**Kick-off: swivel-base machine vise, 200 mm class**

Jobbing shops and toolrooms need a vise that sets milling and drilling work at an angle without unbolting it. Their complaint about plain vises is that the work lifts as it is tightened and has to be hammered down. We expect to build 1,500 a year.

**Targets**
- Grip at least 180 mm wide; opening from zero to at least 200 mm.
- At least 20 kN of clamping from a 300 N two-handed pull. The clamp must hold with the handle taken off.
- The moving jaw must stay down on its ways with work gripped up to 50 mm above them.
- Any angle in a full circle, readable to 1°, held against a 3 kN side cutting force.
- Full travel in under a minute where the handle can swing freely. It must also tighten when the handle's end stands over the table.
- At most 250 mm high and 650 mm long at any opening, handle not counted.
- At most 110 kg, for the small hoists these shops have.

**Fits**
- Machine tables with 18 mm T-slots to ISO 299 and M16 table bolts. It must line itself up with the slot.

**Duty**
- Two shifts, about 100 clampings a day, in flood coolant with steel and cast-iron chips. Coolant must run off to the table. Customers must be able to renew worn gripping faces.

**Cost**
- Factory cost under €700.

**Means**
We turn, mill, grind, broach, harden, weld, paint and assemble in house. We buy from iron, steel and aluminium foundries, forges, sheet-metal and plastics firms, bar stockists and the usual bearing and fastener dealers.

---

## What the hand can give

The brief fixes 300 N at the handle. Friction decides the rest, so I take 0.15 for tired oil and 0.10 for fresh oil. For strength I add a tenth to the pull: 330 N on a 260 mm bar is 85 N m.

With a Tr32x6 screw, thrust = torque / (14.5 mm × tan(lead angle + friction angle)). The jaw and nut rubbing on the ways cost about a tenth more.

| Case | Screw thrust | At the jaws |
|---|---|---|
| 300 N, friction 0.15 | 24 kN | 21 kN |
| 300 N, friction 0.12 (rating) | 28 kN | 25 kN |
| 330 N, friction 0.10 (strength) | 34 kN | 31 kN |

In the first case 20 kN needs about 75 N m, or 250 mm of bar. That sets the 260 mm.

## Choices that the limits settle

| Question | Chosen | Rejected, and why |
|---|---|---|
| Screw | turns in place, nut travels | a screw that moves out with the jaw: 579 mm long closed, 779 mm at 200 mm opening, over the 650 limit |
| Lead | 6 mm, single start | 3 mm: 77 turns for 230 mm, over a minute. 12 mm: 7.5° lead angle against 5.9° of friction, so it runs back |
| Screw thrust | needle bearing | plain flange: adds 0.12 × 17 mm to a 2.8 mm arm and leaves about 15 kN |
| Holding the jaw down | ramp that pushes down and forward | strips under the ways: they act only after the jaw has lifted through their clearance |
| Holding the angle | two T-bolts and friction | index pins: fixed steps only |
| Handle | hinged bar | rigid crank: reaches 282 mm, but the screw is 120 mm above the table |
| Main pieces | iron castings | welded plate: cutting, welding and stress relief come before the same machining; 1,500 a year pays for patterns, and the cost aim decides |

## Keeping the jaw down

The nut carries a hook whose front face overhangs at 30° from upright. It pushes a hardened half ball into a cup in the movable jaw. The half ball tilts to match the ramp: 36 kN on 311 mm², about 116 MPa.

The downward share is tan 30° = 0.58 of the forward force without friction and 0.43 at a friction of 0.12. With work gripped 50 mm up, the ways' reaction then lies 48 + (50 − 18)/0.43 = 122 mm behind the jaw's front. The jaw is 148 mm long, so it stays down.

The same ramp lifts the nut. Its shoulders bear under the ways, 58/0.58 = 100 mm ahead of the ramp without friction and about 130 mm at 0.10. The nose reaches 138 mm ahead. At 0.15 the reaction would lie about 148 mm ahead, beyond the nose, and the screw would take some bending, so the ramp must be kept greased. It has no grease passage yet; one must be added, and the bending worked out.

There is no return spring. On opening, the hook's back meets a set screw in the jaw's rear wall, with 0.2 mm play, and draws the jaw back.

## Drive in the rear wall

The flange pushes a 25 x 42 needle bearing into a recess in the body's rear wall, where it lies in grease. A threaded collar outside the wall takes the pull on opening and sets 0.1 mm end play. At full opening 46 mm of thread is still engaged, 1.4 diameters, at about 16 MPa on the flanks. A brush at each end of the nut's thread sweeps the screw.

The bar is hinged across the screw's axis. Over the table the user pulls half a turn above it, then flips the bar to the other side.

## Turning and locking

The body turns on a 30 mm pivot. Two M20 T-bolts run in a circular slot of 121 mm radius. At 150 N m each pulls 150/(0.2 × 0.020) = 37.5 kN, and the pair holds 2 × 37.5 × 0.1 × 0.121 = 0.91 kN m. A 3 kN cut at the farthest corner of the gripping faces, 162 mm from the pivot, asks 0.49 kN m.

The bolts enter from below through a 50 mm hole, which a core plug then closes so that a slack head cannot drop out. The scale is a ring of 360 ticks on the base's cone.

## Weight and coolant

Pockets in the base, cells in the body's side walls and hollows in the movable jaw save roughly 12 kg. Without them the vise would weigh about 108 kg, with no room for castings that come out heavy.

Slung under its tray, 96 kg could slide out of the sling. Three M12 threads therefore take lifting eyes: one in the top of the fixed jaw and two at the rear ends of the rails, where the movable jaw covers them only above 207 mm of opening. A DIN 580 eye of this size carries 240 kg at 45°, so any one of them could bear the whole vise. The front eye sits 52 mm higher, and its leg of the sling is shortened until the vise hangs level. The vise is lifted with the jaws closed, the swivel nuts tight and the handle off; the eyes come out before work.

Coolant runs from a tray round the body through notches in its rim, down the base's cone into a gutter, and out beside the ears.

## Pieces and how they are made

| Piece | Material | Process | What it asks of the shape |
|---|---|---|---|
| Base, body | ductile iron | sand casting, machined, ground | 1.5° draft, 3 mm stock on fitting faces, cored rooms |
| Fixed and movable jaw | ductile iron | sand casting, milled all over, ground | the movable jaw's hollows open below |
| Wedge nut | ductile iron | sand casting, milled, threaded | hook open from the side |
| Handle socket, bar | ductile iron | sand casting, broached or milled | hexagon right through |
| Jaw plates | tool steel O1 | milled flat bar, hardened, ground | symmetrical |
| Lead screw | 42CrMo4 | turned from quenched and tempered bar | run-out neck |
| Half ball | 100Cr6 | turned, hardened, ground | plain dome |
| Collar, pivot | C45 | turned | chamfers |
| Table keys | C45 | milled flat bar, ground flanks | plain block |

One iron serves all the castings. Grey iron is cheaper, but the hook sees about 90 MPa at its throat and the handle gets dropped and leaned on.

Bought: T-bolts, nuts, washers, cap and set screws, hinge pin, needle bearing, brushes and core plug.

## Order of assembly

1. Press the pivot into the base. Push the T-bolts up from below, press in the plug and screw on the keys.
2. Press the brushes into the nut, run it onto the screw and add the bearing.
3. Slide this into the body from the front. Fit the collar, set the end play and lock it.
4. Lower the movable jaw, with its plate and half ball, over the hook and slide it back. Set the adjusting screw and lock it with a second one.
5. Bolt the fixed jaw from below.
6. Lower the body onto the pivot; add washers and nuts.
7. Pin the handle together and slip it on.

## Check against the brief

| Target | Verdict |
|---|---|
| Grip 180 mm | met: 200 |
| Opening 200 mm | met: 229.8, after the adjusting play |
| 20 kN from 300 N | 21 to 25 kN calculated with the pull centred on the knob; two hands side by side centre inside the 250 mm that tired oil needs, so the bar must be lengthened; to be tested |
| Holds with handle off | lead angle 3.8° against at least 5.9° of friction; to be tested under vibration |
| Jaw stays down at 50 mm | met by calculation; to be tested |
| Full circle, 1° | full circle met; the 1° ticks carry no figures or zero mark, so the user counts from the long ones; readable only once both are cut into the cone |
| 3 kN side force | met by calculation: 0.91 against 0.49 kN m |
| Travel under a minute | met: 38 turns at one a second |
| Tightens over the table | met, by flipping the bar |
| 250 high, 650 long | met: 226 and 579 |
| 110 kg | met: 96 |
| T-slot 18, M16 | met: 18 mm keys, ears slotted for M16 |
| Coolant, chips, two shifts | to be tested |
| Renewable faces | met: two screws per plate |
| €700 | not costed; castings, standard parts and the friction lock serve it, but quotes and machining hours have to be added up before release |

Weak spots that stay open:
- The ear slots open to 22.4 mm, so a plain 30 mm washer has under 4 mm of seat each side. Thick DIN 6340 washers are the right ones; two must join the parts list.
- The T-bolts end 1 mm below the top of their nuts. Longer bolts or deeper washer seats are needed.
- Above 85 mm of opening the screw's tip stands out of the nut's hood, and only the front brush keeps chips from the thread. Unless the chip test clears it, the screw needs a cover there.
- The tray swings over the ears, so the table bolts and their nuts must stand less than 31 mm above the ears' seats; the manual has to give this limit.

design.py (build123d, millimetres) builds the pieces and their assembly, and ends with product, the parts list, where each made piece names the folder of its shop programs. Its other words: bodies: what moves as one, the first standing still; joins: how the copies of a body hold; joints: a tree, each at 0 in the pose drawn; after: joints that move first; holds_by: the pair that keeps a setting, or hand, or load; stops: copies that meet at the end of a range; couples: gears, screws, belts and cables; order: each copy with the way it comes from, and how far; show: about six seconds of the product at work; stands: false if it is held, hung or bolted down; mounted: what a wall, door or bench holds; comes_out: pulls right out; edge: stands at a table's edge; yearly: how many are made in a year; spec: the ratings, loads, sizes and flows of such a product; turn: leaves its place by turning; lead: screwed in along its way.

FILE: design.py
"""Swivel-base machine vise: 200 mm jaws, 230 mm opening, pull-down wedge in the movable jaw."""
from math import acos, cos, hypot, radians, sin, tan

from build123d import *


# Castings and threads
DRAFT, TROUGH_DRAFT, CAST_R, RIM_R, STOCK = 1.5, 6, 3, 2.5, 3
COARSE = {6: 1, 8: 1.25, 12: 1.75, 16: 2, 20: 2.5}  # ISO 261 pitches
TAP_DRILL = {6: 5, 8: 6.8, 12: 10.2, 16: 14}
FIT = 0.05  # running clearance, off the shaft

# Base: origin on the table, under the pivot
BASE_H, BASE_R, FOOT_H = 54, 185, 22
EAR_R, EAR_ANGLE, EAR_W = 210, 24, 90
EAR_SLOT_W, EAR_SLOT_AT = 21, 183  # for M16 table bolts; the draft opens it to 22.4
EAR_SEAT_Z = 23  # the ears' tops are turned flat for M16 washers, ISO 7089 or DIN 6340
GUTTER_IN, GUTTER_OUT, GUTTER_DEEP = 160, 175, 9
DRUM_R, CONE_Z, CONE_R, TOP_R = 155, 32, 152, 140
TICK_L = {1: 4, 5: 6, 10: 8}  # height of the tick at every 1st, 5th and 10th degree
TICK_W, TICK_DEEP = 1, 0.3  # as wide as the finest cutter
BOLT_R = 121
THROAT_W, ROOM_W, ROOM_Z, LIP_Z = 22, 38, 19, 35  # throat and head room of T-slot 22, ISO 299
ENTRY_D, ENTRY_ANGLE = 50, 45  # the T-bolts go in from below
PLUG_H, PLUG_WALL, PLUG_PRESS = 10, 1.5, 0.05  # a core plug, DIN 443, then shuts the hole flush with the slot's floor
WEB_IN, WEB_OUT, WEB_RIB, WEB_DEEP = 36, 86, 16, 36  # lightening pockets
PIVOT_D, PIVOT_IN, PIVOT_OUT, PIVOT_PRESS = 30, 24, 16, 0.06
KEY_W, KEY_L, KEY_H, KEY_IN, KEY_AT = 18, 24, 11, 5, 149  # for T-slot 18, ISO 299
KEYWAY_FROM, KEY_PLAY, KEY_SEAT, KEY_HOLE, KEY_BORE = 128, 0.02, 4.5, 6.6, 11
KEY_SCREW, KEY_SCREW_L, KEY_THREAD = 6, 16, 13.5
SWIVEL = -6

# Body: origin on its underside, at the pivot
FRONT, REAR, BED_W, RAIL_Z = -190, 300, 195, 106
TRAY_OUT, TRAY_W, TRAY_R, TRAY_H, TRAY_RIM, TRAY_DEEP = 30, 272, 16, 25, 10, 9
SKIRT_R = 143  # the tray swells round the pivot, under the bolt pads
PAD_ROOT, PAD_TIP, PAD_H = (58, 93.5), (26, 136), 28  # corners and height of a bolt pad
NOTCH_END = 64  # the rim's drain notches run from the pad to here, and rise at 45 degrees
APRON_FRONT, APRON_REAR = 112, 76
BOLT_SLOT_W, SEAT_D, SEAT_Z = 24, 38, 26
PIVOT_DEEP = 18  # blind, so that no coolant reaches the pivot
BODY_KEYWAY_FROM, BODY_KEY_AT = 70, 90  # off its base, the body takes the table keys in line with its bolt slots
GAP_W, GUIDE_DEEP, CHANNEL_W, LIP_UNDER, LIP_W, LIP_END = 74, 12, 116, 78, 100, 225
AXIS_Z, BOSS_R, VALLEY_Z, WALL_IN, WALL_OUT, SPOT_D = 66, 28, 73, 250, 299, 48
HOUSING_D, HOUSING_DEEP = 44.5, 13  # the thrust bearing lies in grease inside the boss, shut in by the screw's flange
WINDOW_FROM = 135
CELLS, CELL_AT, CELL_L, CELL_W, CELL_PITCH = 3, -65, 114, 164, 130  # cored cells in the side walls
INDEX_ANGLE, LAND_D, LAND_H = 80, 20, 12  # index line on the far side, on a land flush with the scale's edge
CORNER_R, SLOT_R = 11, 7  # milled inside corners
LIFT_EYE, LIFT_THREAD, LIFT_IN, LIFT_Y = 12, 23, 18, 67  # for lifting eyes, DIN 580: two at the rails' rear ends, one on the fixed jaw

# Jaws: origin on the rails, in the middle of the front face
PLATE_W, PLATE_H, PLATE_T, PLATE_LIFT = 200, 66, 22, 0.2
PLATE_SCREW, PLATE_SCREW_L, PLATE_SCREW_Y, PLATE_THREAD = 12, 25, 64, 21
PLATE_HOLE, PLATE_BORE, PLATE_SEAT = 13, 22, 7
PLATE_SCREW_Z = PLATE_LIFT + PLATE_H / 2
JAW_H, FIXED_L, MOVABLE_L, EDGE = 52, 66, 148, 0.5
OPENING, MAX_OPENING = 40, 230
RIB_X, RIB_W, RIB_H, RIB_Y = 20, 16, 7, 78  # the fixed jaw's integral keys
RIB_SLOT_DEEP, RIB_SLOT_Y = 8, 87
JAW_BOLT, JAW_BOLT_L, JAW_BOLT_X, JAW_BOLT_Y, JAW_THREAD = 16, 110, 44, 79, 27
JAW_BOLT_HOLE, JAW_BOLT_BORE, JAW_BOLT_SEAT = 17.5, 32, 23
TONGUE_IN, TONGUE_H, TONGUE_PLAY = 24, 6, 0.1
HOLLOW_FROM, HOLLOW_TO, HOLLOW_H, HOLLOW_Y, HOLLOW_W, HOOK_ROOM_TO = 34, 114, 41, 63, 36, 121
ADJUSTER, ADJUSTER_Z = 12, 16
ADJUSTER_L, JAM_L, ADJUSTER_PLAY = 35, 12, 0.2  # a jam screw behind it locks the adjusting screw
RAMP, BALL_D, BALL_X, BALL_Z, LUG_GAP, LUG_TIP = 30, 20, 48, 18, 2, 53  # pull-down wedge
WELL_D = 5  # grease well in the bottom of the cup
UNHOOK = 19  # pushed this far forward, the jaw lifts off the hook

# Wedge nut: origin on the screw's axis, in its rear face
NUT_L, NUT_REAR, NUT_TOP, NUT_BELLY, NUT_BELLY_W, NUT_FLANK = 190, 100, 30, -27, 44, -4
NUT_SIDE_PLAY, NUT_LIFT = 0.5, 0.1
EASE_L, EASE_W = 14, 5  # the neck's rear corners clear the channel's round ones
HOOK_W, HOOK_TOP, HOOK_L = 40, 76, 65
NUT_THREAD_TO, NUT_RELIEF_D = 95, 44
NOSE_FROM, NOSE_BELLY = 108, -17  # the nose is a hood over the screw, open below so that chips fall out
BRUSH_D, BRUSH_T, BRUSH_PRESS = 42, 6, 0.2  # a brush at each end of the thread, on the screw at every opening
BRUSH_BORE = 24  # free, so the bristles sweep the thread's root and the neck; drawn bent back to the crests

# Lead screw: origin on the flange's bearing face, +z toward the handle
THREAD_D, LEAD, ROOT_D, ROOT_W, FLANK = 32, 6, 25, 1.9, 15  # Tr32x6 LH, ISO 2904
SCREW_TIP, THREAD_END, NECK_D = -344, -54, 24.5
FLANGE_D, FLANGE_T, FLANGE_CONE = 44, 8, 2
JOURNAL_D, JOURNAL_L, HEX_AF, HEX_CORNERS, HEX_L = 25, 67, 19, 21.5, 33  # for a 19 mm spanner
RACE_D, RACE_T, CAGE_T = 42, 1, 2  # AXK 2542 between two AS 2542
END_PLAY, COLLAR_D, COLLAR_L = 0.1, 45, 22
COLLAR_THREAD, COLLAR_PITCH, COLLAR_BORE, COLLAR_PLAIN = 24, 1.5, 26, 12  # the collar is a nut, M24x1.5, and sets the end play
LOCK_SCREW, LOCK_SCREW_L, LOCK_AT = 8, 10, 7  # its set screw bears in the thread's relief
RELIEF_FROM, RELIEF_TO, RELIEF_D = 41, 51, 21.5

# Handle: the socket's origin is in its mouth, the bar's on the hinge pin
SOCKET_NECK_D, SOCKET_NECK_L, SOCKET_D, SOCKET_END_D = 46, 14, 52, 42
FORK_W, FORK_FLOOR, PIN_AT, PIN_D, PIN_L, PIN_PRESS = 28, 34, 55, 10, 45, 0.03  # dowel 10 m6, ISO 2338
EYE_R, EYE_L, EYE_PLAY, EYE_HOLE = 17, 32, 0.4, 10.2
BAR_L, BAR_ROOT_D, BAR_TIP_D, KNOB_D = 260, 27, 20, 44
DROOP = 18

# T-bolt, DIN 787 for T-slot 22: origin under its head
T_BOLT, T_BOLT_L, T_THREAD_L, T_HEAD_W, T_HEAD_H = 20, 65, 45, 35, 14

# Bought fasteners
CAP = {6: (10, 5), 12: (18, 10), 16: (24, 14)}  # ISO 4762: head diameter, key
SET_KEY = {8: 4, 12: 6}  # ISO 4026
WASHER = {16: (17, 30, 3), 20: (21, 37, 3)}  # ISO 7089
NUT_AF, NUT_H = 30, 18  # ISO 4032 M20

# Worked out
TABLE = KEY_H - KEY_IN  # the keys stand this far down in the machine table's slot
BASE_TOP = TABLE + BASE_H
RAIL_TOP, AXIS_TOP = BASE_TOP + RAIL_Z, BASE_TOP + AXIS_Z
GRIP_X = FRONT + FIXED_L + PLATE_T
JAW_X = GRIP_X + OPENING + PLATE_T
FLANGE_X = WALL_IN + HOUSING_DEEP - 2 * RACE_T - CAGE_T
COLLAR_AT = WALL_OUT + END_PLAY - FLANGE_X
SHOULDER_Z = LIP_UNDER - AXIS_Z - NUT_LIFT
NECK_SIDE = [(x, (GAP_W - NUT_SIDE_PLAY) / 2 - ease) for x, ease in ((-NUT_L - EASE_L, 0), (-EASE_L, 0), (EASE_L, 2 * EASE_W))]
RAMP_AT = (BALL_X - NUT_REAR, BALL_Z + RAIL_Z - AXIS_Z)
BRUSH_PLACES = [Location((x - BRUSH_T, 0, 0), (0, 90, 0)) for x in (-NUT_THREAD_TO, 0)]
CONE_SLOPE = (CONE_R - TOP_R) / (BASE_H - CONE_Z)
TICK_R = TOP_R + TICK_W / 2 - TICK_DEEP
ON_FLOOR = (Align.CENTER, Align.CENTER, Align.MIN)
FROM_TOP = (Align.CENTER, Align.CENTER, Align.MAX)
SIDES = (-1, 1)


def level(edges, z):
    """The edges that lie flat at height z."""
    return edges.filter_by(Plane.XY).filter_by_position(Axis.Z, z - 0.01, z + 0.01)


def block(x0, x1, width, z0, z1, mode=Mode.ADD):
    """A box that is centred across the vise."""
    with Locations(((x0 + x1) / 2, 0, z0)):
        Box(x1 - x0, width, z1 - z0, align=ON_FLOOR, mode=mode)


def turned(*profile, mode=Mode.ADD):
    """Revolves a profile of (radius, z) points about Z."""
    with BuildSketch(Plane.XZ) as section:
        Polygon(*profile, align=None)
    revolve(section.sketch, mode=mode)


def tapped_hole(d, depth):
    """A blind thread with a chamfered mouth; the tap drill goes three pitches deeper."""
    CounterSinkHole(d / 2, d / 2 + EDGE, depth, 90)
    Cylinder(TAP_DRILL[d] / 2, depth + 3 * COARSE[d], align=FROM_TOP, mode=Mode.SUBTRACT)


def plate_holes(length):
    """Both end faces of a jaw take a plate."""
    for x, way in ((0, -1), (length, 1)):
        with Locations([Plane((x, s * PLATE_SCREW_Y, PLATE_SCREW_Z), z_dir=(way, 0, 0)) for s in SIDES]):
            tapped_hole(PLATE_SCREW, PLATE_THREAD)


def keyways(start, end, key_at, angle):
    """Two seats for the table keys, in line across an underside."""
    with BuildSketch() as seats:
        with PolarLocations((start + end) / 2, 2, angle):
            RectangleRounded(end - start, KEY_W, SLOT_R)
    extrude(seats.sketch, amount=KEY_IN, mode=Mode.SUBTRACT)
    with PolarLocations(key_at, 2, angle), Locations(Location((0, 0, KEY_IN), (180, 0, 0))):
        tapped_hole(KEY_SCREW, KEY_THREAD)


def ramp_x(z):
    """Where the hook's ramp lies at height z above the screw."""
    return RAMP_AT[0] - (z - RAMP_AT[1]) * tan(radians(RAMP))


def lug_x(z):
    """Where the movable jaw's lug lies at height z above the rails."""
    return BALL_X - LUG_GAP / cos(radians(RAMP)) - (z - BALL_Z) * tan(radians(RAMP))


def tick_length(degree):
    return max(length for step, length in TICK_L.items() if degree % step == 0)


def lozenge(radius):
    """A circle drawn out along X by the tangents that run to the ears."""
    touch = radians(EAR_ANGLE) + acos(BASE_R / EAR_R)
    x, y, tip = radius * cos(touch), radius * sin(touch), radius / cos(touch)
    Circle(radius)
    Polygon((tip, 0), (x, y), (-x, y), (-tip, 0), (-x, -y), (x, -y), align=None)


def base_casting():
    with BuildPart() as part:
        with BuildSketch(Plane.XY.offset(-STOCK)) as foot:
            lozenge(BASE_R)
            Circle(EAR_R, mode=Mode.INTERSECT)
            fillet(foot.vertices().filter_by(lambda v: hypot(v.X, v.Y) > EAR_R - EDGE), 2 * CAST_R)
        extrude(amount=STOCK + FOOT_H, taper=DRAFT)
        turned((0, FOOT_H), (DRUM_R + 1, FOOT_H), (DRUM_R, CONE_Z), (TOP_R + STOCK - 1, BASE_H + STOCK), (0, BASE_H + STOCK))
        with BuildPart(mode=Mode.SUBTRACT) as gutter:
            with BuildSketch(Plane.XY.offset(FOOT_H - GUTTER_DEEP)):
                lozenge(GUTTER_OUT)
                Circle(GUTTER_IN, mode=Mode.SUBTRACT)
                Rectangle(4 * EAR_R, EAR_W, mode=Mode.SUBTRACT)
            extrude(amount=GUTTER_DEEP + 1, taper=-TROUGH_DRAFT)
            fillet(level(gutter.edges(), FOOT_H - GUTTER_DEEP), CAST_R + 1)
        fillet(level(part.edges(), FOOT_H).filter_by(lambda e: not e.is_closed), RIM_R)
        # Each ear's bolt seat and slot
        with BuildSketch(Plane.XY.offset(FOOT_H)):
            Circle(EAR_R - CAST_R - EDGE)
            Circle(GUTTER_IN, mode=Mode.SUBTRACT)
            Rectangle(2 * EAR_R, EAR_W - 3 * CAST_R, mode=Mode.INTERSECT)
        extrude(amount=EAR_SEAT_Z + STOCK - FOOT_H, taper=45)
        with BuildSketch(Plane.XY.offset(-STOCK)):
            with PolarLocations(EAR_SLOT_AT + EAR_SLOT_W, 2):
                SlotCenterToCenter(2 * EAR_SLOT_W, EAR_SLOT_W)
        extrude(amount=EAR_SEAT_Z + 2 * STOCK, taper=-DRAFT, mode=Mode.SUBTRACT)
    return part.part


def base_pockets(bottom):
    """Four cored sectors under the top face."""
    with BuildPart() as part:
        with BuildSketch(Plane.XY.offset(bottom)) as sectors:
            Circle(WEB_OUT)
            Circle(WEB_IN, mode=Mode.SUBTRACT)
            with PolarLocations(0, 2, angular_range=180):
                Rectangle(2 * BASE_R, WEB_RIB, mode=Mode.SUBTRACT)
            fillet(sectors.vertices(), 3 * CAST_R)
        extrude(amount=WEB_DEEP - bottom)
        fillet(level(part.edges(), WEB_DEEP), 2 * CAST_R)
    return part.part


BASE_STEP = [(CONE_R, CONE_Z), (DRUM_R + STOCK, CONE_Z), (DRUM_R + STOCK, EAR_SEAT_Z), (EAR_R, EAR_SEAT_Z)]
T_SLOT = [(BOLT_R + s * w / 2, z) for s in SIDES
          for w, z in ((THROAT_W, BASE_H + STOCK), (THROAT_W, LIP_Z), (ROOM_W, LIP_Z), (ROOM_W, ROOM_Z))[::-s]]


def make_base():
    with BuildPart() as part:
        add(base_casting())
        add(base_pockets(-STOCK), mode=Mode.SUBTRACT)
        split(bisect_by=Plane.XY)
        turned((0, BASE_H), (TOP_R, BASE_H), *BASE_STEP, (EAR_R, 2 * BASE_H), (0, 2 * BASE_H), mode=Mode.SUBTRACT)
        turned(*T_SLOT, mode=Mode.SUBTRACT)
        with Locations((0, 0, BASE_H)):
            CounterSinkHole(PIVOT_D / 2, PIVOT_D / 2 + EDGE, PIVOT_IN, 90)
        with PolarLocations(BOLT_R, 1, ENTRY_ANGLE):
            Hole(ENTRY_D / 2, ROOM_Z + 1)
        keyways(KEYWAY_FROM, EAR_R, KEY_AT, 0)
        # A tick at each degree, down the cone from its top edge
        spot = Face(Wire.make_circle(TICK_W / 2, Plane((TICK_R - CONE_SLOPE, 0, BASE_H + 1))))
        add([Solid.extrude(spot, Vector(CONE_SLOPE, 0, -1) * (tick_length(a) + 1)).rotate(Axis.Z, a) for a in range(360)], mode=Mode.SUBTRACT)
    return part.part


def body_outside():
    """The body as its pattern shapes it: tray, coolant troughs and bed."""
    middle, length = (FRONT + REAR) / 2, REAR - FRONT
    floor = TRAY_H - TRAY_DEEP
    spread = 2 * (RAIL_Z - floor) * tan(radians(DRAFT))
    with BuildPart() as part:
        with BuildSketch(Plane.XY.offset(-STOCK)) as tray:
            with Locations((middle, 0)):
                RectangleRounded(length + 2 * TRAY_OUT, TRAY_W, TRAY_R)
            Circle(SKIRT_R)
            fillet(tray.vertices().filter_by(lambda v: abs(v.X) < NOTCH_END), TRAY_R)
        extrude(amount=STOCK + PAD_H, taper=DRAFT)
        with BuildPart(mode=Mode.SUBTRACT) as troughs:
            with BuildSketch(Plane.XY.offset(floor)) as plan:
                with Locations((middle, 0)):
                    Rectangle(length + 2 * (TRAY_OUT - TRAY_RIM), TRAY_W - 2 * TRAY_RIM)
                Rectangle(2 * NOTCH_END, 2 * (SKIRT_R + TRAY_RIM))
                for x, width in ((FRONT, APRON_FRONT), (REAR, APRON_REAR)):
                    with Locations((x, 0)):
                        Rectangle(2 * TRAY_OUT, width, mode=Mode.SUBTRACT)
                pad = [(PAD_ROOT[0], 0), PAD_ROOT, PAD_TIP, (PAD_TIP[0], TRAY_W)]
                with PolarLocations(0, 2):
                    Polygon(*pad, *[(-x, y) for x, y in reversed(pad)], align=None, mode=Mode.SUBTRACT)
                fillet(plan.vertices(), CAST_R + 2)
            extrude(amount=PAD_H + 1 - floor, taper=-TROUGH_DRAFT)
            fillet(level(troughs.edges(), floor), CAST_R + 1)
        # The rim is lower than the pads, and slopes into the notches
        with BuildSketch(Plane.XZ) as rim:
            Polygon((NOTCH_END, floor), (NOTCH_END + TRAY_DEEP, TRAY_H), (length, TRAY_H), (length, RAIL_Z), (NOTCH_END, RAIL_Z), align=None)
            mirror(about=Plane.YZ)
        extrude(amount=TRAY_W, both=True, mode=Mode.SUBTRACT)
        fillet(level(part.edges(), TRAY_H) + level(part.edges(), PAD_H), RIM_R)
        with BuildSketch(Plane.XY.offset(floor - 1)):
            with Locations((middle, 0)):
                RectangleRounded(length + spread, BED_W + spread, CAST_R + 2)
        extrude(amount=RAIL_Z + STOCK + 1 - floor, taper=DRAFT)
        fillet(part.edges(Select.NEW), CAST_R)
    return part.part


def body_channel(front=FRONT - STOCK, top=RAIL_Z + STOCK, bottom=-STOCK):
    """The room that the core keeps free: inverted-T channel, cells, window and the valley over the boss."""
    roof, gap, wall = LIP_UNDER + STOCK, GAP_W - 2 * STOCK, WALL_IN + STOCK
    with BuildPart() as part:
        with BuildSketch(Plane.YZ.offset(front)):
            with Locations((0, (TRAY_H + roof) / 2)):
                RectangleRounded(CHANNEL_W, roof - TRAY_H, CAST_R)
        extrude(amount=wall - front)
        fillet(part.edges().group_by(Axis.X)[-1], RIM_R)
        with BuildPart() as cells:
            with Locations([(CELL_AT + i * CELL_PITCH, 0, TRAY_H) for i in range(CELLS)]):
                Box(CELL_L, CELL_W, roof - TRAY_H, align=ON_FLOOR)
            fillet(cells.edges(), 2 * CAST_R)
        block(front, LIP_END, LIP_W, LIP_UNDER - STOCK, roof, Mode.SUBTRACT)
        fillet(level(part.edges(Select.LAST), roof).filter_by(lambda e: abs(e.center().Y) <= LIP_W / 2 + EDGE and e.center().X > front + 1), CAST_R)
        block(front, wall, gap, TRAY_H, top)
        with BuildSketch(Plane.XY.offset(bottom)):
            with Locations(((WINDOW_FROM + wall) / 2, 0)):
                RectangleRounded(wall - WINDOW_FROM, CHANNEL_W, 2 * CAST_R)
        extrude(amount=TRAY_H + CAST_R - bottom)
        with BuildSketch(Plane.YZ.offset(wall)) as valley:
            with Locations((0, (VALLEY_Z + top) / 2)):
                Rectangle(gap, top - VALLEY_Z)
            with Locations((0, AXIS_Z)):
                Circle(BOSS_R, mode=Mode.SUBTRACT)
            fillet(valley.vertices().group_by(Axis.Y)[0], CAST_R)
        extrude(amount=REAR + 2 * STOCK - wall)
        with BuildSketch(Plane.YZ.offset(wall)):
            with Locations((0, AXIS_Z)):
                Circle(BOSS_R - EDGE)
        extrude(amount=-2 * STOCK, taper=45, mode=Mode.SUBTRACT)
    return part.part


def make_body():
    with BuildPart() as part:
        add(body_outside())
        add(body_channel(), mode=Mode.SUBTRACT)
        split(bisect_by=Plane.XY)
        split(bisect_by=Plane.XY.offset(RAIL_Z), keep=Keep.BOTTOM)
        # Guide faces, the lips' undersides, and the boss with its bores
        block(FRONT - STOCK, REAR + STOCK, GAP_W, RAIL_Z - GUIDE_DEEP, RAIL_Z, Mode.SUBTRACT)
        block(FRONT - STOCK, LIP_END, LIP_W, LIP_UNDER - STOCK, LIP_UNDER, Mode.SUBTRACT)
        with BuildSketch(Plane.XY.offset(AXIS_Z - BOSS_R)):
            with Locations(((FRONT - TRAY_OUT + WALL_IN) / 2, 0)):
                RectangleRounded(WALL_IN - FRONT + TRAY_OUT, GAP_W, CORNER_R)
        extrude(amount=RAIL_Z, mode=Mode.SUBTRACT)
        with Locations(Plane((WALL_OUT + STOCK, 0, AXIS_Z), z_dir=(1, 0, 0))):
            CounterBoreHole(JOURNAL_D / 2, SPOT_D / 2, STOCK, WALL_OUT - WALL_IN + 2 * STOCK)
        with Locations(Plane((WALL_IN, 0, AXIS_Z), z_dir=(-1, 0, 0))):
            Hole(HOUSING_D / 2, HOUSING_DEEP)
        # Seat of the fixed jaw
        with BuildSketch(Plane.XY.offset(RAIL_Z)):
            with Locations((FRONT + RIB_X, 0)):
                RectangleRounded(RIB_W, 2 * RIB_SLOT_Y, SLOT_R)
        extrude(amount=-RIB_SLOT_DEEP, mode=Mode.SUBTRACT)
        with Locations([Location((FRONT + JAW_BOLT_X, s * JAW_BOLT_Y, 0), (180, 0, 0)) for s in SIDES]):
            CounterBoreHole(JAW_BOLT_HOLE / 2, JAW_BOLT_BORE / 2, JAW_BOLT_SEAT)
        with Locations([(REAR - LIFT_IN, s * LIFT_Y, RAIL_Z) for s in SIDES]):
            tapped_hole(LIFT_EYE, LIFT_THREAD)
        # Swivel: pivot bore, bolt slots, washer seats and index line
        with Locations(Rotation(180, 0, 0)):
            CounterSinkHole(PIVOT_D / 2, PIVOT_D / 2 + EDGE, PIVOT_DEEP, 90)
        with BuildSketch():
            with PolarLocations(BOLT_R + BOLT_SLOT_W, 2, 90):
                SlotCenterToCenter(2 * BOLT_SLOT_W, BOLT_SLOT_W)
        extrude(amount=PAD_H, mode=Mode.SUBTRACT)
        with Locations([(0, s * BOLT_R, SEAT_Z) for s in SIDES]):
            Cylinder(SEAT_D / 2, STOCK, align=ON_FLOOR, mode=Mode.SUBTRACT)
        with PolarLocations(TOP_R + LAND_D / 2, 1, INDEX_ANGLE):
            Hole(LAND_D / 2, LAND_H)
        with PolarLocations(TICK_R, 1, INDEX_ANGLE):
            Hole(TICK_W / 2, TICK_L[1])
        keyways(BODY_KEYWAY_FROM, BOLT_R, BODY_KEY_AT, 90)
    return part.part


def make_fixed_jaw():
    with BuildPart() as part:
        block(0, FIXED_L, BED_W, 0, JAW_H)
        chamfer(level(part.edges(), JAW_H), EDGE)
        block(RIB_X - (RIB_W - FIT) / 2, RIB_X + (RIB_W - FIT) / 2, 2 * RIB_Y, -RIB_H, 0)
        block(0, FIXED_L, GAP_W, -RIB_H, 0, Mode.SUBTRACT)
        plate_holes(FIXED_L)
        with Locations([Location((JAW_BOLT_X, s * JAW_BOLT_Y, 0), (180, 0, 0)) for s in SIDES]):
            tapped_hole(JAW_BOLT, JAW_THREAD)
        with Locations((FIXED_L / 2, 0, JAW_H)):
            tapped_hole(LIFT_EYE, LIFT_THREAD)
    return part.part


def jaw_hollows(bottom, cup=BALL_D):
    """The movable jaw's cored rooms: one for the hook, behind the sloping lug with the segment's cup, and one at each side."""
    tip = BALL_Z - (LUG_TIP - lug_x(BALL_Z)) / tan(radians(RAMP))
    with BuildPart() as part:
        with BuildSketch(Plane.XZ):
            Polygon((LUG_TIP, bottom), (HOOK_ROOM_TO, bottom), (HOOK_ROOM_TO, HOLLOW_H), (lug_x(HOLLOW_H), HOLLOW_H), (LUG_TIP, tip), align=None)
        extrude(amount=TONGUE_IN, both=True)
        with Locations([((HOLLOW_FROM + HOLLOW_TO) / 2, s * HOLLOW_Y, bottom) for s in SIDES]):
            Box(HOLLOW_TO - HOLLOW_FROM, HOLLOW_W, HOLLOW_H - bottom, align=ON_FLOOR)
        fillet(part.edges() - level(part.edges(), bottom) - level(part.edges(), tip), CAST_R)
        with Locations(Location((BALL_X, 0, BALL_Z), (0, 90 - RAMP, 0))):
            Sphere(cup / 2)
            with Locations((0, 0, -BALL_D / 2)):
                Sphere(WELL_D / 2)
    return part.part


def make_movable_jaw():
    with BuildPart() as part:
        block(0, MOVABLE_L, BED_W, 0, JAW_H)
        chamfer(level(part.edges(), JAW_H), EDGE)
        block(0, MOVABLE_L, GAP_W - TONGUE_PLAY, -TONGUE_H, 0)
        block(0, MOVABLE_L, 2 * TONGUE_IN, -TONGUE_H, 0, Mode.SUBTRACT)
        add(jaw_hollows(-TONGUE_H), mode=Mode.SUBTRACT)
        plate_holes(MOVABLE_L)
        with Locations(Plane((MOVABLE_L, 0, ADJUSTER_Z), z_dir=(1, 0, 0))):
            CounterSinkHole(ADJUSTER / 2, ADJUSTER / 2 + EDGE, MOVABLE_L - HOOK_ROOM_TO + 1, 90)
    return part.part


def make_jaw_plate():
    """It lies on its back, with the gripping face up."""
    with BuildPart() as part:
        Box(PLATE_W, PLATE_H, PLATE_T, align=ON_FLOOR)
        chamfer(part.edges().filter_by(Plane.XY), EDGE)
        with Locations([(s * PLATE_SCREW_Y, 0, PLATE_T) for s in SIDES]):
            CounterBoreHole(PLATE_HOLE / 2, PLATE_BORE / 2, PLATE_T - PLATE_SEAT)
        fillet(level(part.edges(), PLATE_SEAT).group_by(SortBy.RADIUS)[-1], 2 * EDGE)
    return part.part


def nut_casting():
    with BuildPart() as part:
        with BuildSketch(Plane.YZ.offset(-NUT_L / 2)) as section:
            half = [(NUT_BELLY_W / 2, NUT_BELLY), (LIP_W / 2, NUT_FLANK), (LIP_W / 2 - 1, SHOULDER_Z + STOCK), (GAP_W / 2 + STOCK, SHOULDER_Z + STOCK),
                    (GAP_W / 2 + STOCK - 1, NUT_TOP), (HOOK_W / 2 + 1, NUT_TOP), (HOOK_W / 2 - 1, HOOK_TOP)]
            Polygon(*half, *[(-y, z) for y, z in reversed(half)], align=None)
            fillet(section.vertices().filter_by(lambda v: abs(v.X) < GAP_W / 2 or abs(v.X) == GAP_W / 2 + STOCK), CAST_R)
        extrude(amount=NUT_L, both=True)
        with BuildSketch(Plane.XZ) as nose:
            Polygon((-2 * NUT_L, NUT_TOP), (-HOOK_L - 2, NUT_TOP), (-HOOK_L, HOOK_TOP + 1), (-2 * NUT_L, HOOK_TOP + 1), align=None)
            Polygon((-2 * NUT_L, NUT_BELLY - 1), (-NOSE_FROM, NUT_BELLY - 1), (-NOSE_FROM - 1, NOSE_BELLY), (-2 * NUT_L, NOSE_BELLY), align=None)
            fillet(nose.vertices().filter_by(lambda v: v.X > -NUT_L and NUT_BELLY < v.Y < HOOK_TOP), CAST_R + 2)
        extrude(amount=LIP_W, both=True, mode=Mode.SUBTRACT)
        with BuildSketch(Plane.XY.offset(NUT_FLANK)):
            with Locations((-NUT_L / 2, 0)):
                Rectangle(NUT_L + 2 * STOCK + 2, 2 * LIP_W)
        extrude(amount=HOOK_TOP + 2 * STOCK, both=True, taper=DRAFT, mode=Mode.INTERSECT)
    return part.part


def make_wedge_nut():
    with BuildPart() as part:
        add(nut_casting())
        block(-NUT_L, 0, 2 * LIP_W, NUT_BELLY, HOOK_TOP, Mode.INTERSECT)
        with BuildSketch(Plane.XY.offset(SHOULDER_Z)):
            Polygon(*NECK_SIDE, (NECK_SIDE[-1][0], LIP_W), (NECK_SIDE[0][0], LIP_W), align=None)
            mirror(about=Plane.XZ)
        extrude(amount=NUT_TOP, mode=Mode.SUBTRACT)
        with BuildSketch(Plane.XZ) as throat:
            Polygon((-NUT_L, NUT_TOP), (ramp_x(NUT_TOP), NUT_TOP), (ramp_x(HOOK_TOP), HOOK_TOP), (-NUT_L, HOOK_TOP), align=None)
            fillet(throat.vertices().sort_by(Axis.X)[-1], CORNER_R)
        extrude(amount=HOOK_W, both=True, mode=Mode.SUBTRACT)
        with Locations(Plane.YZ):
            Hole(THREAD_D / 2)
        with Locations(Plane((-NUT_L, 0, 0), z_dir=(-1, 0, 0))):
            Hole(NUT_RELIEF_D / 2, NUT_L - NUT_THREAD_TO - BRUSH_T)
        with Locations(BRUSH_PLACES):
            Cylinder(BRUSH_D / 2, BRUSH_T, align=ON_FLOOR, mode=Mode.SUBTRACT)
    return part.part


def make_segment():
    """A half ball; its flat lies on z = 0."""
    with BuildPart() as part:
        Sphere(BALL_D / 2 - FIT, arc_size1=0, align=None)
    return part.part


SCREW_PROFILE = [(ROOT_D / 2 - EDGE, SCREW_TIP), (THREAD_D / 2, SCREW_TIP + 4), (THREAD_D / 2, THREAD_END - 4), (NECK_D / 2, THREAD_END),
                 (NECK_D / 2, -FLANGE_T - FLANGE_CONE), (NECK_D / 2 + FLANGE_CONE, -FLANGE_T), (FLANGE_D / 2, -FLANGE_T), (FLANGE_D / 2, 0),
                 ((JOURNAL_D - FIT) / 2, 0), ((JOURNAL_D - FIT) / 2, RELIEF_FROM - 1), (RELIEF_D / 2, RELIEF_FROM + 1), (RELIEF_D / 2, RELIEF_TO),
                 (COLLAR_THREAD / 2, RELIEF_TO + 1), (COLLAR_THREAD / 2, JOURNAL_L - 1), (COLLAR_THREAD / 2 - 1, JOURNAL_L),
                 (HEX_CORNERS / 2, JOURNAL_L), (HEX_CORNERS / 2, JOURNAL_L + HEX_L - 2), (HEX_CORNERS / 2 - 2, JOURNAL_L + HEX_L)]


def make_lead_screw():
    with BuildPart() as groove:
        with BuildSketch(Plane.XZ):
            out = THREAD_D / 2 + 1
            mouth = ROOT_W / 2 + (out - ROOT_D / 2) * tan(radians(FLANK))
            Polygon((ROOT_D / 2, -ROOT_W / 2), (out, -mouth), (out, mouth), (ROOT_D / 2, ROOT_W / 2), align=None)
        sweep(path=Edge.make_helix(LEAD, LEAD, THREAD_D / 2, lefthand=True), is_frenet=True)
    with BuildPart() as part:
        turned((0, SCREW_TIP), *SCREW_PROFILE, (0, JOURNAL_L + HEX_L))
        with Locations([(0, 0, z) for z in range(SCREW_TIP - LEAD, THREAD_END, LEAD)]):
            add(groove.part, mode=Mode.SUBTRACT)
        with BuildSketch(Plane.XY.offset(JOURNAL_L)):
            Circle(JOURNAL_D)
            RegularPolygon((HEX_AF - 2 * FIT) / 2, 6, major_radius=False, rotation=30, mode=Mode.SUBTRACT)
        extrude(amount=HEX_L, mode=Mode.SUBTRACT)
    return part.part


def make_collar():
    with BuildPart() as part:
        Cylinder(COLLAR_D / 2, COLLAR_L, align=ON_FLOOR)
        chamfer(part.edges().filter_by(GeomType.CIRCLE), 2 * EDGE)
        with Locations(Pos(0, 0, COLLAR_L)):
            CounterSinkHole(COLLAR_THREAD / 2, COLLAR_THREAD / 2 + EDGE, COLLAR_L, 90)
        with Locations(Rotation(180, 0, 0)):
            CounterSinkHole(COLLAR_BORE / 2, COLLAR_BORE / 2 + EDGE, COLLAR_PLAIN, 90)
        with Locations(Plane((COLLAR_D / 2, 0, LOCK_AT), z_dir=(1, 0, 0))):
            Hole(LOCK_SCREW / 2, COLLAR_D / 2)
    return part.part


def socket_casting():
    end = PIN_AT + EYE_R
    with BuildPart() as part:
        with BuildSketch(Plane.XZ):
            with BuildLine():
                neck = Polyline((0, end), (0, -2 * STOCK), (SOCKET_NECK_D / 2, -2 * STOCK), (SOCKET_NECK_D / 2, SOCKET_NECK_L), (SOCKET_D / 2, SOCKET_NECK_L + 4))
                barrel = TangentArc(neck @ 1, (SOCKET_END_D / 2, end), tangent=(0, 1))
                Line(barrel @ 1, neck @ 0)
            make_face()
        revolve()
        with BuildSketch(Plane.YZ):  # the cheeks narrow to a round end about the pin
            with Locations((0, PIN_AT)):
                Circle(EYE_R)
            side = SOCKET_D / 2 + 2
            Polygon((0, -STOCK), (side, 1 - STOCK), (side, SOCKET_NECK_L + 6), (-side, SOCKET_NECK_L + 6), (-side, 1 - STOCK), align=None)
            make_hull()
        extrude(amount=SOCKET_D, both=True, mode=Mode.INTERSECT)
    return part.part


def make_handle_socket():
    with BuildPart() as part:
        add(socket_casting())
        split(bisect_by=Plane.XY)
        block(-FORK_W / 2, FORK_W / 2, 2 * SOCKET_D, FORK_FLOOR, 2 * PIN_AT, Mode.SUBTRACT)
        with BuildSketch():
            RegularPolygon((HEX_AF + 2 * FIT) / 2, 6, major_radius=False, rotation=30)
        extrude(amount=FORK_FLOOR, mode=Mode.SUBTRACT)
        with Locations(Plane((0, 0, PIN_AT), z_dir=(1, 0, 0))):
            Hole((PIN_D - PIN_PRESS) / 2)
    return part.part


def bar_casting():
    """The bar runs along X; the pin's axis is Z."""
    with BuildPart() as part:
        with BuildSketch():
            Polygon((EYE_L - 2, 0), (BAR_L, 0), (BAR_L, BAR_TIP_D / 2), (EYE_L - 2, BAR_ROOT_D / 2), align=None)
        revolve(axis=Axis.X)
        with Locations((BAR_L, 0, 0)):
            Sphere(KNOB_D / 2)
        fillet(part.edges(Select.NEW), CAST_R + 2)
        with BuildSketch() as eye:
            Circle(EYE_R)
            Rectangle(EYE_L, 2 * EYE_R, align=(Align.MIN, Align.CENTER))
            fillet(eye.vertices().group_by(Axis.X)[-1], CAST_R)
        extrude(amount=FORK_W / 2 + 2, both=True, taper=DRAFT)
    return part.part


def make_handle_bar():
    with BuildPart() as part:
        add(bar_casting())
        with Locations([(0, 0, s * (FORK_W - EYE_PLAY / 2)) for s in SIDES]):
            Box(2 * (EYE_L + CORNER_R), 4 * EYE_R, FORK_W, mode=Mode.SUBTRACT)
        Hole(EYE_HOLE / 2)
    return part.part


def make_pivot():
    """z = 0 is the base's top: pressed in below, free above."""
    tight, free = (PIVOT_D + PIVOT_PRESS) / 2, (PIVOT_D - FIT) / 2
    with BuildPart() as part:
        turned((0, -PIVOT_IN), (tight - 1, -PIVOT_IN), (tight, 2 - PIVOT_IN), (tight, -2), (free, 0), (free, PIVOT_OUT - 1), (free - 1, PIVOT_OUT), (0, PIVOT_OUT))
    return part.part


def make_t_bolt():
    with BuildPart() as part:
        Box(T_HEAD_W, T_HEAD_W, T_HEAD_H, align=FROM_TOP)
        chamfer(part.edges().filter_by(Axis.Z), 2)
        chamfer(level(part.edges(), -T_HEAD_H), 1)
        Cylinder(T_BOLT / 2, T_BOLT_L, align=ON_FLOOR)
        chamfer(level(part.edges(), T_BOLT_L), 1.5)
    return part.part


def make_entry_plug():
    """A cup; its closed end lies on z = 0."""
    with BuildPart() as part:
        Cylinder((ENTRY_D + PLUG_PRESS) / 2, PLUG_H, align=FROM_TOP)
        fillet(level(part.edges(), 0), PLUG_WALL + EDGE)
        offset(amount=-PLUG_WALL, openings=part.faces().sort_by(Axis.Z)[0])
    return part.part


def make_table_key():
    """z = 0 seats in the keyway; +z points at the table."""
    with BuildPart() as part:
        Box(KEY_L, KEY_W - KEY_PLAY, KEY_H, align=ON_FLOOR)
        chamfer(level(part.edges(), KEY_H), EDGE)
        with Locations((0, 0, KEY_H)):
            CounterBoreHole(KEY_HOLE / 2, KEY_BORE / 2, KEY_H - KEY_SEAT)
    return part.part


def hex_socket(af, top):
    with BuildSketch(Plane.XY.offset(top)) as key:
        RegularPolygon(af / 2, 6, major_radius=False)
    extrude(key.sketch, amount=-0.7 * af, mode=Mode.SUBTRACT)


def make_cap_screw(d, length):
    head, af = CAP[d]
    with BuildPart() as part:
        Cylinder(head / 2, d, align=ON_FLOOR)
        Cylinder(d / 2, length, align=FROM_TOP)
        chamfer(level(part.edges(), d) + level(part.edges(), -length), d / 10)
        hex_socket(af, d)
    return part.part


def make_set_screw(d, length):
    with BuildPart() as part:
        Cylinder(d / 2, length, align=FROM_TOP)
        chamfer(part.edges().filter_by(GeomType.CIRCLE), 0.6)
        hex_socket(SET_KEY[d], 0)
    return part.part


def make_ring(bore, outside, thick):
    with BuildPart() as part:
        Cylinder(outside / 2, thick, align=ON_FLOOR)
        Hole(bore / 2)
    return part.part


def make_swivel_nut():
    with BuildPart() as part:
        turned((T_BOLT / 2, 0), (NUT_AF / 2, 0), (NUT_AF / 2 + 3, 2), (NUT_AF / 2 + 3, NUT_H - 2), (NUT_AF / 2, NUT_H), (T_BOLT / 2, NUT_H))
        with BuildSketch():
            RegularPolygon(NUT_AF / 2, 6, major_radius=False)
        extrude(amount=NUT_H, mode=Mode.INTERSECT)
    return part.part


def make_hinge_pin():
    with BuildPart() as part:
        Cylinder(PIN_D / 2, PIN_L, align=ON_FLOOR)
        chamfer(part.edges().filter_by(GeomType.CIRCLE), 1)
    return part.part

if __name__ == "__main__":
    plate, plate_screw = make_jaw_plate(), make_cap_screw(PLATE_SCREW, PLATE_SCREW_L)
    key, key_screw = make_table_key(), make_cap_screw(KEY_SCREW, KEY_SCREW_L)
    jaw_bolt, jaw_washer = make_cap_screw(JAW_BOLT, JAW_BOLT_L), make_ring(*WASHER[JAW_BOLT])
    t_bolt, washer, nut = make_t_bolt(), make_ring(*WASHER[T_BOLT]), make_swivel_nut()
    race, brush = make_ring(JOURNAL_D, RACE_D, RACE_T), make_ring(THREAD_D, BRUSH_D + BRUSH_PRESS, BRUSH_T)

    on_base = Location((0, 0, TABLE), (0, 0, SWIVEL))
    key_places = [on_base * Location((s * KEY_AT, 0, KEY_IN), (180, 0, 0)) for s in SIDES]
    bolt_places = [Location((FRONT + JAW_BOLT_X, s * JAW_BOLT_Y, BASE_TOP + JAW_BOLT_SEAT), (180, 0, 0)) for s in SIDES]
    plate_places = [Location(Plane((x, 0, RAIL_TOP + PLATE_SCREW_Z), x_dir=(0, 1, 0), z_dir=(way, 0, 0))) for x, way in ((FRONT + FIXED_L, 1), (JAW_X, -1))]
    on_nut = Location((JAW_X + NUT_REAR, 0, AXIS_TOP))
    on_adjuster = Location((JAW_X + NUT_REAR + ADJUSTER_PLAY + ADJUSTER_L, 0, RAIL_TOP + ADJUSTER_Z), (0, 90, 0))
    on_screw = Location((FLANGE_X, 0, AXIS_TOP), (DROOP, 90, 0))
    on_pin = on_screw * Pos(0, 0, JOURNAL_L + PIN_AT) * Location(Plane((0, 0, 0), x_dir=(0, -1, 0), z_dir=(1, 0, 0)))

    assembly = Compound(children=[
        on_base * make_base(),  # Base-1
        *[place * key for place in key_places],  # Table key
        *[place * Pos(0, 0, KEY_SEAT) * key_screw for place in key_places],  # Key screw
        Location((0, 0, BASE_TOP)) * make_pivot(),  # Pivot-1
        *[Location((0, s * BOLT_R, TABLE + LIP_Z)) * t_bolt for s in SIDES],  # T-bolt
        on_base * Rotation(0, 0, ENTRY_ANGLE) * Pos(BOLT_R, 0, ROOM_Z) * make_entry_plug(),  # Entry plug-1
        *[Location((0, s * BOLT_R, BASE_TOP + SEAT_Z)) * washer for s in SIDES],  # Swivel washer
        *[Location((0, s * BOLT_R, BASE_TOP + SEAT_Z + WASHER[T_BOLT][2])) * nut for s in SIDES],  # Swivel nut
        Location((0, 0, BASE_TOP)) * make_body(),  # Body-1
        Location((FRONT, 0, RAIL_TOP)) * make_fixed_jaw(),  # Fixed jaw-1
        *[place * jaw_washer for place in bolt_places],  # Jaw washer
        *[place * Pos(0, 0, WASHER[JAW_BOLT][2]) * jaw_bolt for place in bolt_places],  # Jaw bolt
        Location((JAW_X, 0, RAIL_TOP)) * make_movable_jaw(),  # Movable jaw-1
        *[place * plate for place in plate_places],  # Jaw plate
        *[place * Pos(s * PLATE_SCREW_Y, 0, PLATE_SEAT) * plate_screw for place in plate_places for s in SIDES],  # Plate screw
        on_nut * make_wedge_nut(),  # Wedge nut-1
        *[on_nut * place * brush for place in BRUSH_PLACES],  # Brush seal
        Location((JAW_X + BALL_X, 0, RAIL_TOP + BALL_Z), (0, -90 - RAMP, 0)) * make_segment(),  # Segment-1
        on_adjuster * make_set_screw(ADJUSTER, ADJUSTER_L),  # Adjusting screw-1
        on_adjuster * Pos(0, 0, JAM_L) * make_set_screw(ADJUSTER, JAM_L),  # Jam screw-1
        on_screw * make_lead_screw(),  # Lead screw-1
        *[on_screw * Pos(0, 0, z) * race for z in (0, RACE_T + CAGE_T)],  # Race washer
        on_screw * Pos(0, 0, RACE_T) * make_ring(JOURNAL_D, RACE_D, CAGE_T),  # Needle cage-1
        on_screw * Pos(0, 0, COLLAR_AT) * make_collar(),  # Collar-1
        on_screw * Location((RELIEF_D / 2 + LOCK_SCREW_L, 0, COLLAR_AT + LOCK_AT), (0, 90, 0)) * make_set_screw(LOCK_SCREW, LOCK_SCREW_L),  # Collar screw-1
        on_screw * Pos(0, 0, JOURNAL_L) * make_handle_socket(),  # Handle socket-1
        on_pin * make_handle_bar(),  # Handle bar-1
        on_pin * Pos(0, 0, -PIN_L / 2) * make_hinge_pin(),  # Hinge pin-1
    ])


def put(copies, way=None, travel=0):
    return {"put": copies.split(", "), **({"from": way, "travel": travel} if way else {})}


def thread(male, d, pitch, start, end):
    return {"male": male, "d": d, "pitch": pitch, "from": start, "to": end}


UP, DOWN, BACK, FORTH = [0, 0, 1], [0, 0, -1], [1, 0, 0], [-1, 0, 0]
PIN_AXIS = [0, -sin(radians(DROOP)), cos(radians(DROOP))]
LOCKS = [(1, "near", -1), (2, "far", 1)]
TRAVEL, FOLD_PAST, CLAMP = [-OPENING, MAX_OPENING - OPENING], 8, 25000
# The rails, the scale's cone and all seats are masked and stay bright; the jaws are bare ground iron
PAINT, GROUND, BLACK = "#626466 paint", "steel", "blackened steel"
MADE = {"Base": ("ductile iron", PAINT), "Body": ("ductile iron", PAINT), "Fixed jaw": ("ductile iron", GROUND), "Movable jaw": ("ductile iron", GROUND),
        "Wedge nut": ("ductile iron", "cast iron"), "Jaw plate": ("tool steel O1", GROUND), "Segment": ("bearing steel 100Cr6", GROUND), "Lead screw": ("alloy steel 42CrMo4", GROUND),
        "Collar": ("steel C45", BLACK), "Handle socket": ("ductile iron", "#505052 paint"), "Handle bar": ("ductile iron", "#505052 paint"),
        "Pivot": ("steel C45", GROUND), "Table key": ("steel C45", BLACK)}
# The lead threads are trapezoidal and left-handed, and the nut's root lies 0.5 clear of the screw's crests
THREADS = {"Lead screw": [thread(True, THREAD_D, LEAD, [0, 0, SCREW_TIP], [0, 0, THREAD_END]), thread(True, COLLAR_THREAD, COLLAR_PITCH, [0, 0, JOURNAL_L], [0, 0, RELIEF_TO])],
           "Wedge nut": [thread(False, THREAD_D, LEAD, [-BRUSH_T, 0, 0], [-NUT_THREAD_TO, 0, 0])],
           "Collar": [thread(False, COLLAR_THREAD, COLLAR_PITCH, [0, 0, COLLAR_PLAIN], [0, 0, COLLAR_L])]}
product = {
    "name": "Swivel-base machine vise, 200 mm",
    "yearly": 1500,
    "pieces": {
        **{name: {"folder": name.lower().replace(" ", "_"), "material": material, "finish": finish,
                  **({"threads": THREADS[name]} if name in THREADS else {})} for name, (material, finish) in MADE.items()},
        "Key screw": {"bought": "ISO4762 M6x16", "finish": BLACK},
        "Plate screw": {"bought": "ISO4762 M12x25", "finish": BLACK},
        "Jaw bolt": {"bought": "ISO4762 M16x110", "finish": BLACK},
        "Jaw washer": {"bought": "ISO7089 M16", "finish": BLACK},
        "Swivel washer": {"bought": "ISO7089 M20", "finish": BLACK},
        "Swivel nut": {"bought": "ISO4032 M20", "finish": BLACK},
        "Adjusting screw": {"bought": "ISO4026 M12x35", "finish": BLACK},
        "Jam screw": {"bought": "ISO4026 M12x12", "finish": BLACK},
        "Collar screw": {"bought": "ISO4026 M8x10", "finish": BLACK},
        "Hinge pin": {"bought": "ISO2338 10x45", "finish": BLACK},
        "Needle cage": {"bought": "needle thrust cage AXK 2542", "material": "bearing steel 100Cr6", "finish": GROUND, "grams": 7},
        "Race washer": {"bought": "thrust race washer AS 2542", "material": "bearing steel 100Cr6", "finish": GROUND, "grams": 7},
        "Brush seal": {"bought": f"brush seal ring {BRUSH_BORE}x{BRUSH_D}x{BRUSH_T}", "material": "nylon bristle", "finish": "black plastic", "grams": 4},
        "Entry plug": {"bought": "core plug DIN 443 50", "material": "steel DC01", "finish": "zinc steel", "grams": 35},
        "T-bolt": {"bought": "T-slot bolt DIN 787 M20x65 8.8", "material": "bolt steel 23MnB4", "finish": BLACK, "grams": 280,
                   "threads": [thread(True, T_BOLT, COARSE[T_BOLT], [0, 0, T_BOLT_L], [0, 0, T_BOLT_L - T_THREAD_L])]},
    },
    "bodies": {
        "base": ["Base-1", "Pivot-1", "Entry plug-1", "Table key-1", "Table key-2", "Key screw-1", "Key screw-2"],
        "body": ["Body-1", "Fixed jaw-1", "Jaw plate-1", "Plate screw-1", "Plate screw-2", "Jaw bolt-1", "Jaw bolt-2", "Jaw washer-1", "Jaw washer-2",
                 "Swivel washer-1", "Swivel washer-2", "Race washer-2"],
        "near bolt": ["T-bolt-1"],
        "far bolt": ["T-bolt-2"],
        "near nut": ["Swivel nut-1"],
        "far nut": ["Swivel nut-2"],
        # The needle cage turns at half the screw's speed
        "screw": ["Lead screw-1", "Collar-1", "Collar screw-1", "Race washer-1", "Needle cage-1"],
        # Nut and jaw have the adjusting screw's play between them; the segment tilts, and slides on the ramp
        "slide": ["Wedge nut-1", "Brush seal-1", "Brush seal-2", "Segment-1", "Movable jaw-1", "Adjusting screw-1", "Jam screw-1", "Jaw plate-2", "Plate screw-3", "Plate screw-4"],
        "socket": ["Handle socket-1", "Hinge pin-1"],
        "bar": ["Handle bar-1"],
    },
    "joins": [["Pivot-1", "Base-1", "press"], ["Entry plug-1", "Base-1", "press"], ["Hinge pin-1", "Handle socket-1", "press"],
              ["Brush seal-1", "Wedge nut-1", "press"], ["Brush seal-2", "Wedge nut-1", "press"]],
    "joints": [
        {"name": "swivel", "type": "hinge", "on": "base", "moves": "body", "at": [0, 0, BASE_TOP], "axis": UP,
         "after": {"near lock": 90, "far lock": 90}, "holds_by": ["Body-1", "Base-1"]},
        *[{"name": f"{side} slack", "type": "slide", "on": "body", "moves": f"{side} bolt", "at": [0, s * BOLT_R, BASE_TOP], "axis": DOWN,
           "range": [0, LIP_Z - ROOM_Z - T_HEAD_H], "after": {f"{side} lock": 360}, "holds_by": [f"T-bolt-{n}", "Base-1"]} for n, side, s in LOCKS],
        *[{"name": f"{side} lock", "type": "screw", "on": f"{side} bolt", "moves": f"{side} nut", "at": [0, s * BOLT_R, BASE_TOP + SEAT_Z], "axis": UP,
           "pitch": COARSE[T_BOLT], "range": [0, NUT_H / COARSE[T_BOLT] * 360], "comes_out": True} for n, side, s in LOCKS],
        # Clamped, the thread locks itself; with no work in the jaws the handle's weight turns it until the bar hangs
        {"name": "screw", "type": "hinge", "on": "body", "moves": "screw", "at": [WALL_IN, 0, AXIS_TOP], "axis": BACK,
         "range": [x * 360 / LEAD for x in TRAVEL], "holds_by": "hand"},
        {"name": "jaw", "type": "slide", "on": "body", "moves": "slide", "at": [JAW_X, 0, RAIL_TOP], "axis": BACK, "range": TRAVEL},
        {"name": "handle", "type": "slide", "on": "screw", "moves": "socket", "at": [FLANGE_X + JOURNAL_L, 0, AXIS_TOP], "axis": BACK, "range": [0, HEX_L], "comes_out": True},
        {"name": "fold", "type": "hinge", "on": "socket", "moves": "bar", "at": [FLANGE_X + JOURNAL_L + PIN_AT, 0, AXIS_TOP], "axis": PIN_AXIS,
         "range": [-FOLD_PAST, 180 + FOLD_PAST], "holds_by": "hand"},
    ],
    "stops": [{"joint": "jaw", "at": TRAVEL[0], "between": ["Jaw plate-2", "Jaw plate-1"]},
              {"joint": "jaw", "at": TRAVEL[1], "between": ["Wedge nut-1", "Body-1"]},
              {"joint": "handle", "at": 0, "between": ["Handle socket-1", "Lead screw-1"]},
              *[{"joint": "fold", "at": a, "between": ["Handle bar-1", "Handle socket-1"]} for a in (-FOLD_PAST, 180 + FOLD_PAST)]],
    "couples": [{"follows": "jaw", "drive": "screw", "ratio": LEAD / 360, "left": True, "between": ["Wedge nut-1", "Lead screw-1"]}],
    "order": [
        put("Base-1"), put("Pivot-1", UP, 30),
        *[{**put(f"T-bolt-{n}", DOWN, 110), "turn": {"at": [0, 0, 0], "axis": UP, "angle": ENTRY_ANGLE + SWIVEL - 90 * s}} for n, side, s in LOCKS],
        put("Entry plug-1", DOWN, 25), put("Table key-1, Table key-2", DOWN, 15), put("Key screw-1, Key screw-2", DOWN, 25),
        {"group": "drive", "steps": [put("Wedge nut-1"), put("Brush seal-1", FORTH, 105), put("Brush seal-2", BACK, 15),
                                     {**put("Lead screw-1", BACK, 160), "lead": -LEAD, "at": [FLANGE_X, 0, AXIS_TOP]},
                                     put("Race washer-1", BACK, 110), put("Needle cage-1", BACK, 110), put("Race washer-2", BACK, 110)]},
        {"group": "movable", "steps": [put("Movable jaw-1"), put("Jaw plate-2", FORTH, 10), put("Plate screw-3, Plate screw-4", FORTH, 45),
                                       {"put": ["Segment-1"], "path": [[BALL_D * cos(radians(RAMP)), 0, BALL_D * sin(radians(RAMP))], [0, 0, -50]]}]},
        {"group": "fixed", "steps": [put("Fixed jaw-1"), put("Jaw plate-1", BACK, 10), put("Plate screw-1, Plate screw-2", BACK, 45)]},
        {"group": "vise", "steps": [put("Body-1"), put("@drive", FORTH, 600), put("Collar-1", BACK, 70), put("Collar screw-1", [-v for v in PIN_AXIS], 14),
                                    {"put": ["@movable"], "path": [[-UNHOOK, 0, 0], [0, 0, 60]]}, put("Adjusting screw-1", BACK, 55), put("Jam screw-1", BACK, 20),
                                    put("@fixed", UP, 70), put("Jaw washer-1, Jaw washer-2", DOWN, 30), put("Jaw bolt-1, Jaw bolt-2", DOWN, 140)]},
        put("@vise", UP, 60), put("Swivel washer-1, Swivel washer-2", UP, 30), put("Swivel nut-1, Swivel nut-2", UP, 30),
        {"group": "handle", "steps": [put("Handle socket-1"), put("Handle bar-1", BACK, 45), put("Hinge pin-1", PIN_AXIS, 55)]},
        put("@handle", BACK, 45),
    ],
    "show": [{"move": {"near lock": 180, "far lock": 180}, "seconds": 0.4}, {"move": {"swivel": 25}, "seconds": 0.8},
             {"move": {"near lock": 0, "far lock": 0, "fold": 70}, "seconds": 0.6},
             {"move": {"screw": 80 * 360 / LEAD}, "seconds": 1.8}, {"move": {"screw": TRAVEL[0] * 360 / LEAD}, "seconds": 2.6}],
    "stands": False, "mounted": ["Base-1"], "edge": [1, 0, EAR_R + 10],  # the handle swings beyond the table's edge
    "spec": {
        "size": [623, 454, 232], "grams": 96000,
        "mates": [["Table key-1", "key 18 for T-slot 18"], ["Base-1", "slots for M16 table bolts"]],
        "work": [{"drive": "screw", "by": "arm", "out": "jaw", "travel": MAX_OPENING, "newtons": CLAMP}],
        "loads": [{"on": "Jaw plate-1", "newtons": CLAMP, "way": FORTH, "at": [GRIP_X, 0, RAIL_TOP + PLATE_SCREW_Z]},
                  {"on": "Jaw plate-2", "newtons": CLAMP, "way": BACK, "at": [GRIP_X + OPENING, 0, RAIL_TOP + PLATE_SCREW_Z]},
                  {"joint": "screw", "newton_metres": 85}],
    },
}
